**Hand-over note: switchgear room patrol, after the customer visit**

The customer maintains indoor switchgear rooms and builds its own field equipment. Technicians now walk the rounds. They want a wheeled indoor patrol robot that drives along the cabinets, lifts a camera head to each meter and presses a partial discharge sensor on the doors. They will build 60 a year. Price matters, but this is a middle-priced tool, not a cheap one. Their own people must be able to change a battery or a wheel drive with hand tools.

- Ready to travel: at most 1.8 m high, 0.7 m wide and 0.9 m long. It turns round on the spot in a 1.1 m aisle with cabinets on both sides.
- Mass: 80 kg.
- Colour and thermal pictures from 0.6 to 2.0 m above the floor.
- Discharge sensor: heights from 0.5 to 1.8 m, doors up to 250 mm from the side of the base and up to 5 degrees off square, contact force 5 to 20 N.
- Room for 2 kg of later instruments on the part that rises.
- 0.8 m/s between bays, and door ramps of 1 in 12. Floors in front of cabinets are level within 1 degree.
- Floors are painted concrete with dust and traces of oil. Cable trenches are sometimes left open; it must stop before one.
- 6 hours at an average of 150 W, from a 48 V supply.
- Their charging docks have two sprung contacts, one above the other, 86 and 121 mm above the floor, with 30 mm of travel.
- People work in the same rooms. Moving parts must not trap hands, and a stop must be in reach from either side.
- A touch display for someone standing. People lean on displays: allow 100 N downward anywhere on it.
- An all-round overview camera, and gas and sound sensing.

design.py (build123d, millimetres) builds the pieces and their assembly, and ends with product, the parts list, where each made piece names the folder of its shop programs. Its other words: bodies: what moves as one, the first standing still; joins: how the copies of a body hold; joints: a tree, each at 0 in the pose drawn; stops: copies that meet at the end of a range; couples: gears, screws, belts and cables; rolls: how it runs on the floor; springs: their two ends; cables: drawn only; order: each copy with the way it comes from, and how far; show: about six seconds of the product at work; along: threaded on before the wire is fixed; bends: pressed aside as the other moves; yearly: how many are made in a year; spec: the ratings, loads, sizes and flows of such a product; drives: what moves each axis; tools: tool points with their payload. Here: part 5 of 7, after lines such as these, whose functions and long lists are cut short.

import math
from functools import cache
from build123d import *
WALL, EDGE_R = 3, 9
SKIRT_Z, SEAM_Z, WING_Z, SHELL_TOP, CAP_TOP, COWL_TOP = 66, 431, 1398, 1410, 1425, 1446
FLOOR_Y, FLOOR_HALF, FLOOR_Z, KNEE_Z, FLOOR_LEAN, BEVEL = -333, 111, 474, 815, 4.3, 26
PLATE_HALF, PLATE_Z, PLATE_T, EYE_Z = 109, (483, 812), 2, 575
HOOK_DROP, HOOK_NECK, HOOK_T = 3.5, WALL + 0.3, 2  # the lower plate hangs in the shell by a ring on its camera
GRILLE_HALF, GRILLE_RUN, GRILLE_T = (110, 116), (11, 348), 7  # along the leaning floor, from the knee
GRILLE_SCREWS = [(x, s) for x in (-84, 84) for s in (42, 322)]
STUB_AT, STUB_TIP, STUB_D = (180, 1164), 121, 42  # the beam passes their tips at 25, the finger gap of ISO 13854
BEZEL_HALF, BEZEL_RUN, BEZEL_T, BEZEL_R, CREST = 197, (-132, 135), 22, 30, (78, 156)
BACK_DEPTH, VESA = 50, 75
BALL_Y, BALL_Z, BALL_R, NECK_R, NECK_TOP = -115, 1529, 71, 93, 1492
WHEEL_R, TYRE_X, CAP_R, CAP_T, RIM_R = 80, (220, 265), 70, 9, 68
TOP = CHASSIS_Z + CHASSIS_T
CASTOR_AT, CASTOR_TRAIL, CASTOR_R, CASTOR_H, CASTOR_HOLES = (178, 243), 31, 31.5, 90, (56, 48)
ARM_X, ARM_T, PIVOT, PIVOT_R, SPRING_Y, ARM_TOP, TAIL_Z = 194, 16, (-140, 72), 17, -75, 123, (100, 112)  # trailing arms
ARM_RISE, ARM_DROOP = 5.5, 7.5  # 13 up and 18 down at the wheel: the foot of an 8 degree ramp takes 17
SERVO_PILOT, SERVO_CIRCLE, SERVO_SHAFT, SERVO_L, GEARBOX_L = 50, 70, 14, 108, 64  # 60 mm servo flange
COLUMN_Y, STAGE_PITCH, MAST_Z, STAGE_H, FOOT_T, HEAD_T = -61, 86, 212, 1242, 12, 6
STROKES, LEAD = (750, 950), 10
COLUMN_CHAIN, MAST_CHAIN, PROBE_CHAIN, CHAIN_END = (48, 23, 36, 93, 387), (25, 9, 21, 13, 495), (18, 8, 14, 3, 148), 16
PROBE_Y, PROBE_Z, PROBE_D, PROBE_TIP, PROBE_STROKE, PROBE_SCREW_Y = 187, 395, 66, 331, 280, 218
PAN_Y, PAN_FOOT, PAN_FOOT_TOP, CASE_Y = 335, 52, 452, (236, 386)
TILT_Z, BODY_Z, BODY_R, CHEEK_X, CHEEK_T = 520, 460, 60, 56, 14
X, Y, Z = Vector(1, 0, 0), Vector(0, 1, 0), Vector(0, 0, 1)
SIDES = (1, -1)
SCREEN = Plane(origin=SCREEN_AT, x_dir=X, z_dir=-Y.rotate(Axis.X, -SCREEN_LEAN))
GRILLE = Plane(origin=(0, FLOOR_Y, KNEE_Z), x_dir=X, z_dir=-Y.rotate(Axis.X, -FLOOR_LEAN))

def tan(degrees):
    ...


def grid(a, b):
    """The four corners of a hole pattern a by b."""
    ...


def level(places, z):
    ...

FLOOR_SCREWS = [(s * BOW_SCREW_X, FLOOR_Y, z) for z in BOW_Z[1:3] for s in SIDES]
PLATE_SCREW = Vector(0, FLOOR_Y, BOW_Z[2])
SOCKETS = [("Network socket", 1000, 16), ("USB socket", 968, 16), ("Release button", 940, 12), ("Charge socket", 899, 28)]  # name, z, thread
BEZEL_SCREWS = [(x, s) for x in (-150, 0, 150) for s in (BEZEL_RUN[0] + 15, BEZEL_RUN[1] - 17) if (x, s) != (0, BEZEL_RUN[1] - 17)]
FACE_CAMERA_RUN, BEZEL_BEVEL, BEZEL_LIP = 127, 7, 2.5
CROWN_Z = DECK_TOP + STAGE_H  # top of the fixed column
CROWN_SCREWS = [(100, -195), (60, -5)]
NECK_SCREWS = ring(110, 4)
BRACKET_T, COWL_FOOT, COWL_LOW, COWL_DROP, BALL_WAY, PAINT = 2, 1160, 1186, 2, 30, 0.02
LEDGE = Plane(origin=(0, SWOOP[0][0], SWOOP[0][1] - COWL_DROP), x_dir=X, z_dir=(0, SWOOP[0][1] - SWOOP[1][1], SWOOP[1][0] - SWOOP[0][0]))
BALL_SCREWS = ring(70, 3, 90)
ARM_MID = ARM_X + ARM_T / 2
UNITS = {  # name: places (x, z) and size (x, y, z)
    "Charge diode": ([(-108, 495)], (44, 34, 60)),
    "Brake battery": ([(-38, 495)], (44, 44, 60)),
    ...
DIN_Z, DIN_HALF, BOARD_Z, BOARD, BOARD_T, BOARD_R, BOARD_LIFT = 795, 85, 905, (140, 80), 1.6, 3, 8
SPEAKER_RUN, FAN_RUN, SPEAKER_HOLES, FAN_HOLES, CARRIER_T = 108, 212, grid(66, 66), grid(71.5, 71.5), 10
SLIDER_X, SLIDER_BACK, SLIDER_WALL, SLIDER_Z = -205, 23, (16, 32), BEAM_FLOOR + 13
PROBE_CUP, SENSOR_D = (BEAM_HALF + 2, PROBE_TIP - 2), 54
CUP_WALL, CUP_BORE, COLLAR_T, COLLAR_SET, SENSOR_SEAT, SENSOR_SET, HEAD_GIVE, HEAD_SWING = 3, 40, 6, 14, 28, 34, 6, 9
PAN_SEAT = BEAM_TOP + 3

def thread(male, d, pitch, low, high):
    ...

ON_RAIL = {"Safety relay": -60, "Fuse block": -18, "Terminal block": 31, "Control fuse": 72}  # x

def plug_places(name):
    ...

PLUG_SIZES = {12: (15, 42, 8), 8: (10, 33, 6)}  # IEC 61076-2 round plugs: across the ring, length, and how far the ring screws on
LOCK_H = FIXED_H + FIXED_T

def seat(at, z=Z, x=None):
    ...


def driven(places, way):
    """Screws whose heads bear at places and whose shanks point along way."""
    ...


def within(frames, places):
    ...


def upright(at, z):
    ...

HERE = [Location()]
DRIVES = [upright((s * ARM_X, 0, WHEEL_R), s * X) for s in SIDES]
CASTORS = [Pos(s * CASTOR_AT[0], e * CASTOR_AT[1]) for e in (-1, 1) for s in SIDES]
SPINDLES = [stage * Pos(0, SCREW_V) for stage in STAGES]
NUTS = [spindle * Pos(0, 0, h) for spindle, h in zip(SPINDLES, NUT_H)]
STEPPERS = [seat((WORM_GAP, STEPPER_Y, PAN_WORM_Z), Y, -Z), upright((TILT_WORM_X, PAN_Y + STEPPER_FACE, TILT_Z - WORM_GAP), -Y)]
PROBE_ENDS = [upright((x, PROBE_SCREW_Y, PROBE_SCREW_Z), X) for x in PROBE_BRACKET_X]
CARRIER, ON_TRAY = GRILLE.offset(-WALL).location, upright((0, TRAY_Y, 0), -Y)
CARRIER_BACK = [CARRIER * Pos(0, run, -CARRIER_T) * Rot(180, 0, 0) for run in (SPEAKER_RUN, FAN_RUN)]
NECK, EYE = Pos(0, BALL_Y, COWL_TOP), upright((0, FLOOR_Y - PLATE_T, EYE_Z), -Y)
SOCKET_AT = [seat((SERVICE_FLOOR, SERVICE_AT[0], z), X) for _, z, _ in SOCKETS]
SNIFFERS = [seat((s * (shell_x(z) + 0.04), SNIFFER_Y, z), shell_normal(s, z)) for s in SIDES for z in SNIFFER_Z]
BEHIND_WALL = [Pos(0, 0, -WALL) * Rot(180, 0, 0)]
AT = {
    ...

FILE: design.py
    "Gas sensor nut": within(SNIFFERS, BEHIND_WALL),
    "Sound pickup": [seat((s * STUB_AT[0], STUB_TIP, STUB_AT[1]), Y) for s in SIDES],
    "Service cup": HERE,
    "Network socket": SOCKET_AT[0:1],
    "USB socket": SOCKET_AT[1:2],
    "Release button": SOCKET_AT[2:3],
    "Charge socket": SOCKET_AT[3:4],
    "Socket nut": within(SOCKET_AT[0:2], BEHIND_WALL),
    "Release nut": within(SOCKET_AT[2:3], BEHIND_WALL),
    "Charge nut": within(SOCKET_AT[3:4], BEHIND_WALL),
    # Tower shell
    "Tower shell": HERE,
    "Shell screw": driven(FLOOR_SCREWS, Y),
    "Speaker carrier": [CARRIER],
    "Grille insert": [CARRIER * Pos(p) for p in GRILLE_SCREWS if p[1] < FAN_RUN],
    "Speaker": CARRIER_BACK[:1],
    "Speaker screw": within(CARRIER_BACK[:1], driven(level(SPEAKER_HOLES, 3), -Z)),
    "Fan": CARRIER_BACK[1:],
    "Fan screw": within(CARRIER_BACK[1:], driven(level(FAN_HOLES, 15), -Z)),
    "Grille": [GRILLE.location],
    "Grille screw": [GRILLE.location * Pos(*p, GRILLE_T - 3.5) for p in GRILLE_SCREWS],
    "Lower plate": [upright((0, FLOOR_Y, 0), -Y)],
    "Plate screw": driven([PLATE_SCREW - Y * PLATE_T], Y),
    "Eye camera": [EYE],
    "Eye lens": [EYE],
    "Eye hook": [upright((0, FLOOR_Y, EYE_Z), Y)],
    "Eye nut": [upright((0, FLOOR_Y + HOOK_NECK + HOOK_T, EYE_Z), Y)],
    "Wing cap": HERE,
    "Left wing cap": HERE,
    # Cowl, screen and ball
    "Cowl": HERE,
    "Cowl ledge": [LEDGE.location * Pos(0, 0, -WALL), LEDGE.location * Rot(0, 180, 0)],
    "Front cowl spacer": [Pos(s * CROWN_SCREWS[0][0], CROWN_SCREWS[0][1], CROWN_Z + BRACKET_T) for s in SIDES],
    "Rear cowl spacer": [Pos(s * CROWN_SCREWS[1][0], CROWN_SCREWS[1][1], CROWN_Z) for s in SIDES],
    "Cowl screw": driven([(s * x, y, COWL_TOP) for s in SIDES for x, y in CROWN_SCREWS], -Z),
    "Neck": [NECK],
    "Neck screw": within([NECK], driven(level(NECK_SCREWS, -WALL), Z)),
    "Ball camera": [Pos(0, BALL_Y, NECK_TOP)],
    "Dome screw": within([Pos(0, BALL_Y, NECK_TOP)], driven(level(BALL_SCREWS, -4), Z)),
    "Screen bracket": HERE,
    "Screen back": [SCREEN.location],
    "Screen insert": within([SCREEN.location], driven(level(grid(VESA, VESA), -BACK_DEPTH), Z)),
    "Screen screw": within([SCREEN.location], driven(level(grid(VESA, VESA), -BACK_DEPTH - WALL - BRACKET_T), Z)),
    "Bezel": [SCREEN.location],
    "Bezel screw": within([SCREEN.location], driven(level(BEZEL_SCREWS, -BEZEL_T - 5), Z)),
    "Display": [SCREEN.location],
    "Face camera": [SCREEN.location * Pos(0, FACE_CAMERA_RUN)],
    "Face lens": [SCREEN.location * Pos(s * 27, FACE_CAMERA_RUN) for s in SIDES],
}


def placed(name, piece):
    return [place * piece for place in AT[name]]


# ---- The product
BAR, FORMING, EXTRUDED = "aluminium 6061-T6", "aluminium 5052-H32", "aluminium 6063-T6"
STEEL, SHAFTING, NYLON, SHELL = "mild steel S235", "steel C45", "PA12", "ABS V0"
WHITE, DARK, MAST, PANEL, GLOSS, FRAME = "#e6e6e6 paint", "#484848 paint", "#555555 paint", "#545454 paint", "#1c1c1c paint", "black paint"
BLACK, CYAN, LENS, ANODISED, CHARCOAL = "black plastic", "#1fdcdc plastic", "#7d3070 plastic", "aluminium", "#2c2c2c paint"
CASTOR = "twin wheel swivel castor 63, ball bearing swivel, 60 kg"
GEARBOX = "planetary gearbox 60 mm, 20:1, 30 N m, clamp hub input"
WHEEL_SERVO = "servo motor 48 V 200 W 3000 rpm 0.64 N m, 60 mm flange, with brake and encoder"
LIFT_SERVO = "servo motor 48 V 200 W 0.64 N m, 60 mm flange, with power-off brake, absolute encoder and a fixed lead with M12 plug"
BALL_SCREW = "ball screw 16 x 10, ends machined, with flanged nut"
STEPPER = "stepper motor NEMA 14, 35 x 35 x 28, 24 V 1 A 0.125 N m"
PROBE_DRIVE = "stepper motor NEMA 14, 24 V 1 A, with lead screw Tr8 x 2 and nut"
WORM_SET = "worm reducer set, module 1, 50:1, self-locking, worm with 10 mm journals and a D bore"
BUFFER = "rubber buffer 12 x 12, stud M4"
SERVO_DRIVE = "servo drive 48 V 15 A, CAN, safe torque off, brake output with release input"
SLIP_RING = "capsule slip ring 22 mm, 24 V 2 A, 12 ways and two Ethernet channels, with rubber drive sleeve and plugged leads"
LED_STRIP, BASE_LIGHT_W, SHELL_LIGHT_W = "bendable COB LED strip, cyan, 24 V", 1.5, 2.5
CHAIN_NAMES = [f"drag chain {wide} x {high}, bend radius {r}, links that open, with both end brackets" for r, high, wide, _, _ in (COLUMN_CHAIN, MAST_CHAIN, PROBE_CHAIN)]


def made(folder, material, finish):
    return {"folder": folder, "material": material, "finish": finish}


def unit(name, grams, finish, material, **more):
    return {"bought": name, "grams": grams, "finish": finish, "material": material, **more}


def plug_unit(m, grams):
    return unit(f"keyed round plug M{m}, moulded on its lead", grams, BLACK, "plastic", threads=thread(False, m, 1, 0, -PLUG_SIZES[m][2]))


def each(*names):
    return [f"{name}-{k + 1}" for name in names for k in range(len(AT[name]))]


def half(k, *names):
    """The copies of the first (0) or second (1) drive unit, stage, stepper or side."""
    return [c for name in names for c in each(name)[k * len(AT[name]) // 2:(k + 1) * len(AT[name]) // 2]]


def rings(name):
    return f"{name} inner", f"{name} outer"


def axis_of(copy):
    name, _, number = copy.rpartition("-")
    return Plane(AT[name][int(number) - 1]).z_dir


def put(copies, way, travel=200):
    return [{"put": [copies] if isinstance(copies, str) else copies, "from": tuple(way), "travel": travel}]


def fit(copies, sense=1, travel=100):
    """Screws and the like go in along their own axes; those that share a way share a step."""
    ways = {}
    for c in copies:
        ways.setdefault(tuple(round(v, 5) + 0.0 for v in axis_of(c) * sense), []).append(c)
    return [step for way, some in ways.items() for step in put(some, way, travel)]


def first(*copies):
    return [{"put": list(copies)}]


def aside(name, steps, way=None, travel=400, path=None):
    return [{"group": name, "steps": steps}] + ([{"put": [f"@{name}"], "path": path}] if path else put(f"@{name}", way, travel))


def bearings(name, numbers, way):
    return [step for n in numbers for step in put([f"{r}-{n}" for r in rings(name)], way)]


def drive_steps(k):
    out, n, mine = X * SIDES[k], k + 1, lambda *names: half(k, *names)
    hub = first(f"Bearing housing-{n}") + bearings("Wheel bearing", (2 * k + 1, 2 * k + 2), out) + put(mine("Bearing clip"), out) + aside(f"axle {n}", first(f"Axle-{n}") + put(mine("Hub key"), Z), -out)
    wheel = first(f"Wheel hub-{n}") + put(mine("Tyre"), out)
    arm = (first(f"Drive arm-{n}") + fit(mine("Pivot sleeve")) + fit(mine("Pivot bush")) + put(mine("Pivot fork"), -Y) + fit(mine("Pivot pin")) + put(mine("Pivot clip"), -Z, 20)
           + put(mine("Spring seat"), Z) + fit(mine("Seat screw")) + put(mine("Gearbox case", "Gearbox input", "Gearbox output"), -out)
           + aside(f"wheel bearing {n}", hub, out) + fit(mine("Housing screw")) + put(mine("Wheel servo stator", "Wheel servo encoder", "Wheel servo rotor"), -out) + fit(mine("Wheel servo screw"))
           + aside(f"wheel {n}", wheel, out) + put(mine("Hub washer"), out) + fit(mine("Hub screw")))
    cap = first(f"Spring cap-{n}") + put(mine("Upper spring seat"), -Z) + fit(mine("Upper seat screw"))
    # It goes in under the deck, and comes out again once its spring and buffer are off
    return (aside(f"drive unit {n}", arm, path=[(0, 0, 33), tuple(out * 105), (0, 0, -20), tuple(out * 200)]) + fit(mine("Fork screw"))
            + [{"put": mine("Bump buffer"), "path": [(0, 0, -10), (0, 400, 0)]}] + put(mine("Arm spring"), Z) + aside(f"spring cap {n}", cap, Z) + fit(mine("Spring cap screw")))


def stage_steps(k, sled, braces=()):
    n, mine = k + 1, lambda *names: half(k, *names)
    thrust = first(f"Thrust block-{n}") + bearings("Thrust bearing", (2 * k + 1, 2 * k + 2), Z) + put(mine("Retainer"), Z) + fit(mine("Retainer screw") + mine("High buffer") + mine("Bracket dowel")[:2])
    motor = first(f"Motor plate-{n}") + fit(mine("Bracket dowel")[2:]) + put(mine("Lift servo stator", "Lift servo encoder", "Lift servo rotor"), Z) + fit(mine("Lift servo screw"))
    # The foot bearing is pressed onto the bare screw; the foot slides over it last
    spindle = (first(*mine("Ball screw", "Ball nut")) + bearings("Foot bearing", (n,), -Z) + put(mine("Nut block"), Z) + fit(mine("Nut screw")) + aside(f"thrust bearing {n}", thrust, Z)
               + put(mine("Lock nut"), Z) + put(mine("Coupling"), Z) + aside(f"lift motor {n}", motor, Z))
    blocks = mine("Rail block")
    return (first(f"Lift profile-{n}") + fit(mine("Switch nut")) + put(mine("Lift rail"), Y) + fit(mine("Rail screw")) + put(blocks[:2], Z) + put(blocks[2:], Z) + put(mine("Limit switch"), Y) + fit(mine("Switch screw"))
            + aside(f"spindle {n}", spindle, Y) + fit(mine("Thrust block screw", "Motor plate screw", "Way grommet")) + sled + fit(mine("Block screw", "Nut block screw")) + list(braces)
            + aside(f"foot {n}", first(f"Stage foot-{n}") + fit(mine("Low buffer")), -Z) + fit(mine("Profile screw")))


def stepper_steps(k):
    mine, back = lambda *names: half(k, *names), -axis_of(f"Worm-{k + 1}")
    worm = first(*mine("Worm")) + bearings("Worm bearing", (2 * k + 1,), back) + bearings("Worm bearing", (2 * k + 2,), -back)
    return (first(*mine("Worm housing")) + fit(mine("Housing dowel")) + aside(f"{TURNS[k]} worm", worm, back) + put(mine("Worm spacer"), back)
            + put(mine("Stepper stator", "Stepper rotor"), back) + fit(mine("Stepper screw")))


def camera_steps(k):
    """The rear lid and then the sun shield go on last, when the lead is plugged in."""
    kind, mine = ("Thermal", "Zoom")[k], lambda *names: half(k, *names)
    steps = (first(f"{kind} housing-1") + fit([f"Grommet-{k + 1}"], travel=20) + put(mine("Camera hub"), -X * SIDES[k]) + fit(mine("Camera hub screw")) + put(f"{kind} camera-1", Y) + fit(mine("Module screw"))
             + put(mine("Front lid"), Y) + put(f"{kind} window-1", Y) + fit(mine("Lid screw")[1:]))
    return (aside(f"{kind.lower()} camera", steps, X * SIDES[k]) + fit(mine("Hub set screw"))
            + put(mine("Rear lid"), -Y) + fit(mine("Lid screw")[:1]) + put(mine("Shield spacer"), Z) + put(mine("Sun shield"), Z) + fit(mine("Shield screw")))


def cheek_steps(k):
    out = X * SIDES[k]
    cheek = first(f"Cheek-{k + 1}") + bearings("Tilt bearing", (k + 1,), out) + put(half(k, "Tilt seal", "Tilt stop pin"), out) + put("Home sensor-2", -out) * k
    return aside(f"cheek {k + 1}", cheek, out) + fit(half(k, "Cheek screw"))


def shell_steps(k):
    out, n, hand = X * SIDES[k], k + 1, (lambda name: name) if k == 0 else (lambda name: "Left " + name.lower())
    steps = first(("Service shell-1", "Plain shell-1")[k]) + put(hand("Grip cup") + "-1", -Y - out) + put(hand("Shell diffuser") + "-1", -Y, 30) + put(hand("Shell light") + "-1", -Y, 30)
    if k == 0:
        steps += put("Service cup-1", -out) + put(each(*(name for name, _, _ in SOCKETS)), out) + fit(each("Socket nut", "Release nut", "Charge nut"))
    steps += put(half(k, "Low boss", "Middle boss", "High boss"), -out) + fit(half(k, "Boss insert"))
    steps += fit([f"Stop button-{n}", ("Main switch-1", "Start button-1")[k], f"Sound pickup-{n}"] + half(k, "Gas sensor")) + fit([f"Button nut-{n}", f"Button nut-{n + 2}"] + half(k, "Gas sensor nut"))
    return aside(f"dark shell {n}", steps, out) + fit(half(k, "Boss screw"))


def assembly_order():
    nuts = [{"put": each("Castor nut")[k::4] + each("Castor nut")[k + 1::4], "path": [(0, 0, -9), (s * 100, 0, 0), (0, 0, -100)]} for k, s in zip((0, 2), SIDES)]
    contacts = first("Charge block-1") + put(each("Contact"), Y) + fit(each("Contact screw")) + [step for name in ("sleeve", "lug", "washer", "nut") for step in fit(each(f"Contact {name}"))]
    chassis = (first("Chassis plate-1") + put(each("Castor bridge"), Z) + put(each("Girder"), Z) + put(each("Bulkhead", "Cover tab", "Hatch tab"), Z) + fit(each("Stand nut"))
               + [step for n in (1, 2, 3, 4) for step in put([f"Castor {part}-{n}" for part in ("plate", "fork", "wheel")], -Z)] + fit(each("Castor screw")) + nuts
               + put(each("Wheel drive", "Drop sensor", "Skid"), -Z) + put(each("Droop buffer", "Drop sensor nut"), Z) + fit(each("Drive screw", "Skid screw")) + aside("charge block", contacts, Z) + fit(each("Charge block screw")))
    deck = first("Deck-1") + put("Lidar-2", Z) + fit(each("Rear lidar screw"))
    base = aside("deck", deck, Z) + fit(each("Deck screw")) + aside("front lidar", first("Lidar stand-1") + put("Lidar-1", Z) + fit(each("Front lidar screw")), Z) + fit(each("Stand screw")) + fit(each("Lidar plug"))
    strap = first("Battery strap-1") + fit(each("Battery pad", "Fuse nut")) + put("Main fuse-1", Z) + fit(each("Fuse screw"))
    # The battery goes in last, over the front lidar and under the lowest bow with 9 of play to each, and comes out the same way
    battery = [{"put": ["Battery-1"], "path": [(0, 0, 60), (0, -15, 0), (0, 0, 102), (0, -300, 0)]}] + aside("strap", strap, path=[(0, 0, 70), (0, -400, 0)]) + fit(each("Strap screw"))
    column = (stage_steps(0, aside("sled", first("Mast sled-1") + put("Lead duct-1", -Y) + fit(each("Mast dowel", "Duct screw")), Y), put(each("Gusset"), Y) + fit(each("Gusset screw"))) + fit(each("Gusset foot screw"))
              + put("Crown plate-1", Z) + fit(each("Crown plate screw")))
    chain = aside("column chain", first("Column chain-1", "Column chain end-1") + put("Chain arm-1", -Y) + fit(each("Column chain screw")), X) + fit(each("Chain arm screw", "Sled ear screw"))
    over_deck = [(0, 10, 0), (0, 0, 100), (0, 300, 0)]
    guards = (put(each("Guard standoff"), Y) + fit(each("Standoff screw"))
              + [{"put": each("Side guard", "Left side guard", "Middle guard"), "path": over_deck}] + fit(each("Guard screw", "Guard foot screw", "Middle guard screw")))
    slide = (first("Probe rail-1") + put("Probe block-1", -X) + put("Slider-1", Z) + fit(each("Slider screw"))
             + aside("probe motor", first("Probe bracket-1") + put(["Probe motor-1", "Probe lead screw-1", "Probe nut-1"], -X) + fit(each("Probe motor screw")) + put("Home sensor-3", -X), -X) + fit(each("Probe nut screw"), travel=20)
             + aside("probe support", first("Probe bracket-2") + bearings("Probe bearing", (1,), X), X) + put("Probe rod-1", X) + put(["Probe chain-1", "Probe chain end-1"], -Y) + fit(each("Probe chain screw")))
    beam = (first("Beam-1") + fit(["Grommet-3"] + each("Beam plug")) + aside("probe slide", slide, -X) + fit(each("Beam floor screw")) + put("Beam cap-1", -X) + aside("probe cap", first("Probe cap-1") + put("Probe bush-1", -X), X) + fit(each("Beam cap screw"))
            + put("Probe head-1", X) + put("Probe collar-1", X) + fit(each("Collar screw")) + put("Probe spring-1", X) + put("Discharge sensor-1", X) + fit(each("Sensor screw")))
    mast = (stage_steps(1, put("Entry grommet-1", -Y) + aside("carriage", first("Carriage-1") + put("Blade-1", Y) + fit(each("Blade screw")), Y)) + put(each("Cover block", "Junction box", "Wire saddle", "Lead strap"), Y)
            + put("Lead shroud-1", Z) + fit(each("Cover block screw", "Junction screw", "Saddle screw", "Lead strap screw", "Shroud screw")) + fit(each("Junction plug", "Small junction plug"), travel=20)
            + aside("mast chain", first("Mast chain-1", "Mast chain end-1") + put("Chain anchor-1", -Y) + fit(each("Mast chain screw")), X) + fit(each("Anchor screw", "Carriage ear screw")) + put("Mast pad-1", -Z))
    covers = (aside("mast cover", first("Mast cover-1") + put("Brush strip-1", Y, 30), Z, STAGE_H + 50) + aside("left mast cover", first("Left mast cover-1") + put("Brush strip-2", Y, 30), Z, STAGE_H + 50)
              + fit(each("Mast cover screw")) + put("Mast cap-1", Z) + fit(each("Mast cap screw")))
    floor = (first("Body floor-1") + fit(["Pan stop pin-2"] + each("Cheek dowel")) + put("Head junction-1", Z) + fit(each("Head junction screw"))
             + aside("tilt motor", stepper_steps(1), Z) + fit(each("Tilt bracket screw")))
    head = (first("Pan foot-1") + bearings("Pan bearing", (1, 2), Z) + put(["Pan seal-1", "Pan stop pin-1"], Z) + put("Pan shaft-1", Z) + put(["Worm wheel-1", "Home sensor-1"], -Z) + fit(["Wheel set screw-1"])
            + aside("pan motor", stepper_steps(0), -Z) + fit(each("Pan bracket screw")) + aside("body floor", floor, Z) + fit(each("Floor screw"))
            + aside("tilt shaft", first("Tilt shaft-1") + put("Worm wheel-2", X) + fit(["Wheel set screw-2"]), Z) + cheek_steps(0) + cheek_steps(1) + camera_steps(0) + camera_steps(1)
            + [{"put": [f"Lead sleeve-{k + 1}"], "path": [(-s * 14, 0, 0), (0, 0, 80)]} for k, s in enumerate(SIDES)])
    shelf = first("Shelf-1") + put("Head controller-1", Z) + fit(each("Controller screw")) + aside("probe beam", beam, Z) + fit(each("Beam screw"))
    # The mast's leads are plugged into the bare controller. The slip ring's lead is drawn up the pan shaft as the open head comes down, and plugged in before the hood goes on
    carried = (aside("shelf", shelf, Y) + fit(each("Shelf screw")) + aside("pan case", first("Pan case-1") + put("Depth camera-1", Y) + fit(each("Depth camera screw")), Y)
               + put(["Slip ring-1", "Slip ring rotor-1"], Z) + fit(each("Slip ring screw")) + aside("head", head, Z) + [{"put": each("Case screw"), "path": [(0, 0, -110), (0, 300, 0)]}]
               + aside("hood", first("Hood-1") + fit(each("Hood plug")), Z) + fit(each("Hood screw"))
               + [{"put": each("Shelf pad", "Beam pad"), "path": [(0, 0, -35), (0, 400, 0)]}])
    rail = [{"put": [f"{name}-1"], "path": [(s * (DIN_HALF + 35) - ON_RAIL[name], 0, 0), (0, -200, 0)]} for name, s in (("Fuse block", -1), ("Safety relay", -1), ("Terminal block", 1), ("Control fuse", 1))]
    tray = (first("Tray-1") + fit(each("Board standoff"), -1) + fit(["Grommet-4"]) + fit(each("Unit nut", "DIN nut"))
            + put(each(*UNITS, "DIN rail", "Interface board"), -Y) + fit(each("Unit screw", "DIN screw", "Board screw")) + rail)
    rear = first("Rear cover-1") + put(each("Sonar pod"), Y) + put(each("Sonar"), Y)
    liner = first("Slot liner-1") + put(each("Look-ahead sensor"), Z) + fit(each("Look-ahead screw"))
    front = (first("Front cover-1") + put("Base diffuser-1", -X, 30) + put("Left base diffuser-1", X, 30) + put("Base light-1", -X, 30) + put("Left base light-1", X, 30) + put("Lidar window-1", Z, 300)
             + aside("slot liner", liner, Y))
    fenders = [step for k, s in enumerate(SIDES) for step in aside(f"fender {k + 1}", first(f"Fender-{k + 1}") + fit(half(k, "Fender insert")), path=[(0, 0, SKIRT_Z - TOP), (s * 100, 0, 0)])]
    carrier = first("Speaker carrier-1") + fit(each("Grille insert")) + fit(each("Speaker", "Fan")) + fit(each("Speaker screw", "Fan screw"))
    normal = SCREEN.z_dir
    screen = (first("Bezel-1") + put("Display-1", -normal) + put(each("Face camera", "Face lens"), -normal) + put("Screen back-1", -normal) + fit(each("Bezel screw", "Screen insert")))
    crown = (first("Cowl-1") + put(each("Cowl ledge"), -LEDGE.z_dir, 30) + put(each("Front cowl spacer", "Rear cowl spacer"), -Z, 60) + aside("ball", first("Neck-1") + put("Ball camera-1", Z) + fit(each("Dome screw")), Z) + fit(each("Neck screw"))
             + put("Screen bracket-1", -Z + Y * 0.3) + aside("screen", screen, normal) + fit(each("Screen screw")))
    return (chassis + base + drive_steps(0) + drive_steps(1) + aside("column", column, Z) + fit(each("Column screw", "Rear column screw"))
            + put(each("Cross bar"), -Y) + aside("tray", tray, -Y) + fit(each("Tray screw")) + chain + guards
            + aside("mast", mast, path=[(0, 30, 0), (0, 0, 100), (0, 400, 0)]) + fit(each("Mast screw")) + covers + carried
            + put(each("Bow"), -Y) + fit(each("Bow screw")) + battery
            + put("Bumper-1", -Y) + put("Bumper-2", Y) + aside("rear cover", rear, path=[(0, 0, 66), (0, 450, 0)]) + fit(each("Rear cover screw")) + shell_steps(0) + shell_steps(1)
            + aside("front cover", front, -Y) + fit(each("Front cover screw")) + fenders + fit(each("Hatch", "Wheel cap")) + fit(each("Fender screw", "Hatch screw", "Cap screw"))
            + aside("tower shell", first("Tower shell-1") + aside("speaker", carrier, -GRILLE.z_dir) + put("Wing cap-1", -X, 60) + put("Left wing cap-1", X, 60), -Y) + fit(each("Shell screw")) + fit(each("Grille")) + fit(each("Grille screw"))
            + aside("lower plate", first("Lower plate-1") + put(each("Eye camera", "Eye lens"), -Y) + put("Eye hook-1", Y) + put("Eye nut-1", Y), path=[(0, 0, HOOK_DROP), (0, -200, 0)]) + fit(each("Plate screw"))
            + aside("crown", crown, Z) + fit(each("Cowl screw")))


def pairs(a, b, how):
    """Joins between the copies of a and of b, which are shared out evenly."""
    a, b = (each(v) if isinstance(v, str) else v for v in (a, b))
    return [[c, b[k * len(b) // len(a)], how] for k, c in enumerate(a)]


# Screws in metal go in with medium threadlocker. Bearing rings with no join are push fits between shoulders, clips and nuts; the one at the far end of each screw floats.
def joins():
    shells, bosses = ["Service shell-1", "Plain shell-1"], ("Low boss", "Middle boss", "High boss")
    welds = pairs(each("Castor bridge", "Girder", "Bulkhead", "Cover tab", "Hatch tab"), "Chassis plate", "weld")  # TIG fillets
    welds += [[girder, other, "weld"] for girder in each("Girder") for other in each("Castor bridge", "Bulkhead")]
    brackets = half(0, "Thrust block", "Motor plate") + half(1, "Thrust block", "Motor plate")
    presses = [("Pivot sleeve", "Drive arm"), ("Pivot bush", "Pivot sleeve"), ("Wheel bearing inner", "Axle"), ("Foot bearing inner", "Ball screw"), ("Pan bearing outer", "Pan foot"), ("Pan bearing inner", "Pan shaft"), ("Pan seal", "Pan foot"),
               ("Tilt bearing outer", "Cheek"), ("Tilt seal", "Cheek"), ("Worm bearing inner", "Worm"), ("Slip ring rotor", "Pan shaft"), ("Lead sleeve", "Tilt shaft"), ("Cheek dowel", "Body floor"), ("Hood plug", "Hood"),
               ("Bracket dowel", brackets), ("Mast dowel", "Mast sled"), ("Housing dowel", "Worm housing"), ("Pan stop pin", each("Pan foot", "Body floor")), ("Tilt stop pin", "Cheek"),
               ("Beam plug", "Beam"), ("Way grommet", "Lift profile"), ("Entry grommet", ["Lift profile-2"]), ("Grommet", each("Thermal housing", "Zoom housing", "Beam", "Tray")),
               (each("Board standoff", "Unit nut", "DIN nut"), "Tray"), ("Fuse nut", "Battery strap"), ("Switch nut", "Lift profile"), ("Stand nut", ["Castor bridge-1"]),  # self-clinching
               ("Screen insert", "Screen back"), ("Fender insert", "Fender"), ("Grille insert", "Speaker carrier"), ("Boss insert", half(0, *bosses) + half(1, *bosses))]  # melted in
    snaps = [("Bearing clip", "Bearing housing"), ("Pivot clip", "Pivot pin"), ("Probe bush", "Probe cap")]
    glued = [("Bumper", "Chassis plate"), ("Sonar pod", "Rear cover"), ("Sonar", "Sonar pod"), (each("Lidar window", "Base diffuser", "Left base diffuser"), "Front cover"), ("Slot liner", "Lidar window"), ("Battery pad", "Battery strap"),
             (each("Base light", "Left base light", "Shell light", "Left shell light"), each("Base diffuser", "Left base diffuser", "Shell diffuser", "Left shell diffuser")),  # potted in clear silicone, face outward
             ("Brush strip", each("Mast cover", "Left mast cover")), ("Mast pad", ["Stage foot-2"]), ("Shelf pad", "Shelf"), ("Beam pad", "Beam"), ("Eye lens", "Eye camera"), ("Face lens", "Face camera"),
             *((name, shells) for name in (*bosses, "Sound pickup")), (each("Grip cup", "Left grip cup"), shells), (each("Shell diffuser", "Left shell diffuser"), shells), ("Service cup", shells[:1]),
             (each("Speaker carrier", "Wing cap", "Left wing cap"), "Tower shell"), (each("Display", "Face camera"), "Bezel"), (each("Cowl ledge", "Front cowl spacer", "Rear cowl spacer"), "Cowl"),
             (each("Thermal window", "Zoom window"), "Front lid"), ("Probe rod", "Slider"), ("Probe bearing outer", ["Probe bracket-2"]), (each("Worm bearing outer")[::2], "Worm housing")]
    clamps = [("Coupling", "Ball screw"), ("Coupling", "Lift servo rotor"), ("Gearbox input", "Wheel servo rotor"), (each(*ON_RAIL), "DIN rail")]
    return welds + pairs("Tyre", "Wheel hub", "overmould") + [j for how, some in (("press", presses), ("snap", snaps), ("glue", glued), ("clamp", clamps)) for a, b in some for j in pairs(a, b, how)]


STAGE_FIXED = ("Lift profile", "Stage foot", "Profile screw", "Lift rail", "Rail screw", "Foot bearing outer", "Thrust block", "Thrust bearing outer", "Retainer", "Retainer screw", "Motor plate", "Bracket dowel",
               "Thrust block screw", "Motor plate screw", "Lift servo stator", "Lift servo encoder", "Lift servo screw", "Low buffer", "High buffer", "Limit switch", "Switch screw", "Switch nut", "Way grommet")
STAGE_SLED = ("Rail block", "Block screw", "Ball nut", "Nut block", "Nut screw", "Nut block screw")
STAGE_SPINDLE = ("Ball screw", "Lock nut", "Coupling", "Lift servo rotor", "Foot bearing inner", "Thrust bearing inner")
STEPPER_FIXED, STEPPER_ROTOR = ("Worm housing", "Housing dowel", "Worm bearing outer", "Worm spacer", "Stepper stator", "Stepper screw"), ("Stepper rotor", "Worm", "Worm bearing inner")
HANDS, LIFTS, TURNS = ("right", "left"), ("mast", "carriage"), ("pan", "tilt")


def bodies():
    parts = {"chassis": ["Chassis plate-1"]}
    for k, hand in enumerate(HANDS):
        parts[f"{hand} arm"] = half(k, "Drive arm", "Pivot sleeve", "Pivot bush", "Spring seat", "Seat screw", "Gearbox case", "Wheel servo stator", "Wheel servo encoder", "Wheel servo screw", "Bearing housing", "Housing screw", "Wheel bearing outer", "Bearing clip")
        parts[f"{hand} wheel"] = half(k, "Wheel hub", "Tyre", "Axle", "Gearbox output", "Wheel bearing inner", "Hub key", "Hub washer", "Hub screw", "Wheel cap", "Cap screw")
        parts[f"{hand} rotor"] = half(k, "Wheel servo rotor", "Gearbox input")
        parts[f"{LIFTS[k]} spindle"] = half(k, *STAGE_SPINDLE)
        parts[f"{TURNS[k]} rotor"] = half(k, *STEPPER_ROTOR)
    for n in (1, 2, 3, 4):
        parts[f"castor {n}"], parts[f"castor wheel {n}"] = [f"Castor fork-{n}"], [f"Castor wheel-{n}"]
    parts["mast"] = half(1, *STAGE_FIXED) + half(0, *STAGE_SLED) + each("Mast sled", "Mast screw", "Mast cap", "Mast cap screw", "Cover block", "Cover block screw", "Mast cover", "Left mast cover", "Mast cover screw", "Brush strip", "Junction box", "Junction screw")
    parts["mast"] += each("Junction plug", "Small junction plug", "Wire saddle", "Saddle screw", "Lead duct", "Duct screw", "Mast dowel", "Entry grommet", "Mast pad", "Column chain end", "Sled ear screw", "Mast chain", "Chain anchor", "Anchor screw", "Mast chain screw")
    parts["carriage"] = half(1, *STAGE_SLED) + half(0, *STEPPER_FIXED) + ["Grommet-3", "Home sensor-1", "Home sensor-3", "Pan stop pin-1"] + each(
        "Carriage", "Lead strap", "Lead strap screw", "Blade", "Blade screw", "Lead shroud", "Shroud screw", "Shelf", "Shelf screw", "Beam", "Beam screw", "Beam cap", "Probe cap", "Beam cap screw", "Beam plug", "Probe bush", "Probe rail", "Probe bracket", "Beam floor screw", "Probe motor", "Probe motor screw",
        "Probe bearing outer", "Head controller", "Controller screw", "Pan case", "Case screw", "Depth camera", "Depth camera screw", "Pan foot", "Pan bearing outer", "Pan seal", "Pan bracket screw",
        "Mast chain end", "Carriage ear screw", "Shelf pad", "Beam pad", "Probe chain", "Slip ring", "Slip ring screw")
    parts["probe"] = each("Slider", "Probe block", "Slider screw", "Probe nut", "Probe nut screw", "Probe rod", "Probe collar", "Collar screw", "Probe spring", "Probe chain end", "Probe chain screw")
    parts["probe head"] = each("Probe head", "Discharge sensor", "Sensor screw")
    parts["probe rotor"] = each("Probe lead screw", "Probe bearing inner")
    parts["pan"] = half(0, "Worm wheel", "Wheel set screw") + half(1, *STEPPER_FIXED) + each("Pan shaft", "Pan bearing inner", "Body floor", "Floor screw", "Tilt bracket screw", "Cheek", "Cheek screw", "Tilt bearing outer", "Tilt seal", "Hood", "Hood screw")
    parts["pan"] += ["Slip ring rotor-1", "Pan stop pin-2", "Home sensor-2"] + each("Tilt stop pin", "Cheek dowel", "Hood plug", "Head junction", "Head junction screw")
    parts["tilt"] = half(1, "Worm wheel", "Wheel set screw") + each("Grommet")[:2] + each(
        "Tilt shaft", "Lead sleeve", "Tilt bearing inner", "Camera hub", "Hub set screw", "Camera hub screw", "Thermal housing", "Zoom housing", "Thermal camera", "Zoom camera", "Module screw", "Front lid", "Rear lid",
        "Thermal window", "Zoom window", "Lid screw", "Sun shield", "Shield spacer", "Shield screw")
    return parts


def joint(name, kind, parent, at, axis, span=None, **more):
    return {"name": name, "type": kind, "on": parent, "moves": name, "at": tuple(at), "axis": tuple(axis), **({"range": span} if span else {}), **more}


def joints():
    tree = []
    for k, hand in enumerate(HANDS):
        tree += [joint(f"{hand} arm", "hinge", "chassis", (SIDES[k] * ARM_MID, *PIVOT), X, [-ARM_DROOP, ARM_RISE]),  # it droops over a dip in the floor
                 joint(f"{hand} wheel", "hinge", f"{hand} arm", (SIDES[k] * sum(TYRE_X) / 2, 0, WHEEL_R), X), joint(f"{hand} rotor", "hinge", f"{hand} arm", (DRIVES[k] * Pos(0, 0, -GEARBOX_L)).position, X)]
    for n, castor in enumerate(CASTORS, 1):
        tree += [joint(f"castor {n}", "hinge", "chassis", castor.position + Z * (CASTOR_H - 12), Z), joint(f"castor wheel {n}", "hinge", f"castor {n}", castor.position + Vector(0, -CASTOR_TRAIL, CASTOR_R), X)]
    for k, parent in enumerate(("chassis", "mast")):
        tree += [joint(LIFTS[k], "slide", parent, NUTS[k].position, Z, [0, STROKES[k]]), joint(f"{LIFTS[k]} spindle", "hinge", parent, SPINDLES[k].position + Z * LOCK_H, Z)]
    return tree + [
        joint("probe", "slide", "carriage", (SLIDER_X, PROBE_Y, PROBE_Z), X, [0, PROBE_STROKE]), joint("probe rotor", "hinge", "carriage", PROBE_ENDS[0].position, X),
        joint("probe head", "turn-slide", "probe", (PROBE_CUP[0] + CUP_WALL + (COLLAR_T + HEAD_GIVE) / 2, PROBE_Y, PROBE_Z), X, {"slide": [-HEAD_GIVE, 0], "turn": [-HEAD_SWING, HEAD_SWING]}, about=tuple(Z),
              after={"probe": 50, "probe head.slide": -HEAD_GIVE / 2}),
        # The cameras tilt down all the way while they face +Y. Panned over the beam, the controller stops them 30 down, and lowers the lift for what lies deeper
        joint("pan", "hinge", "carriage", (0, PAN_Y, PAN_SEAT + 7), Z, [-170, 170]), joint("pan rotor", "hinge", "carriage", STEPPERS[0].position, Y),
        joint("tilt", "hinge", "pan", (0, PAN_Y, TILT_Z), X, [-90, 90]), joint("tilt rotor", "hinge", "pan", STEPPERS[1].position, Y)]


def geared(follows, drive, ratio, a, b):
    return {"follows": follows, "drive": drive, "ratio": ratio, "between": [a, b], "unit": True}


def motor(name, stator, rotor, rated, peak, speed, brake):
    return {"joint": name, "by": [stator, rotor], "rated": rated, "peak": peak, "speed": speed, "brake": brake}


def rounded_run(body, corners, r):
    """A cable's points and directions along straight legs, with bends of radius r."""
    points = [Vector(c) for c in corners]
    ways = [(b - a).normalized() for a, b in zip(points, points[1:])]
    run = [(points[0], ways[0])]
    for p, a, b in zip(points[1:], ways, ways[1:]):
        back = r * tan(a.get_angle(b) / 2)
        run += [(p - a * back, a), (p + b * back, b)]
    run.append((points[-1], ways[-1]))
    run = [step for step, before in zip(run, [None] + run) if not before or (step[0] - before[0]).dot(step[1]) > 0.5]
    return [[body, [round(v, 1) for v in p], [round(v, 3) for v in way]] for p, way in run]


def terminal(name, k, copy=0):
    """The kth plug of a unit, counted along its row of sockets."""
    return (AT[name][copy] * Pos(plug_places(name)[k])).position
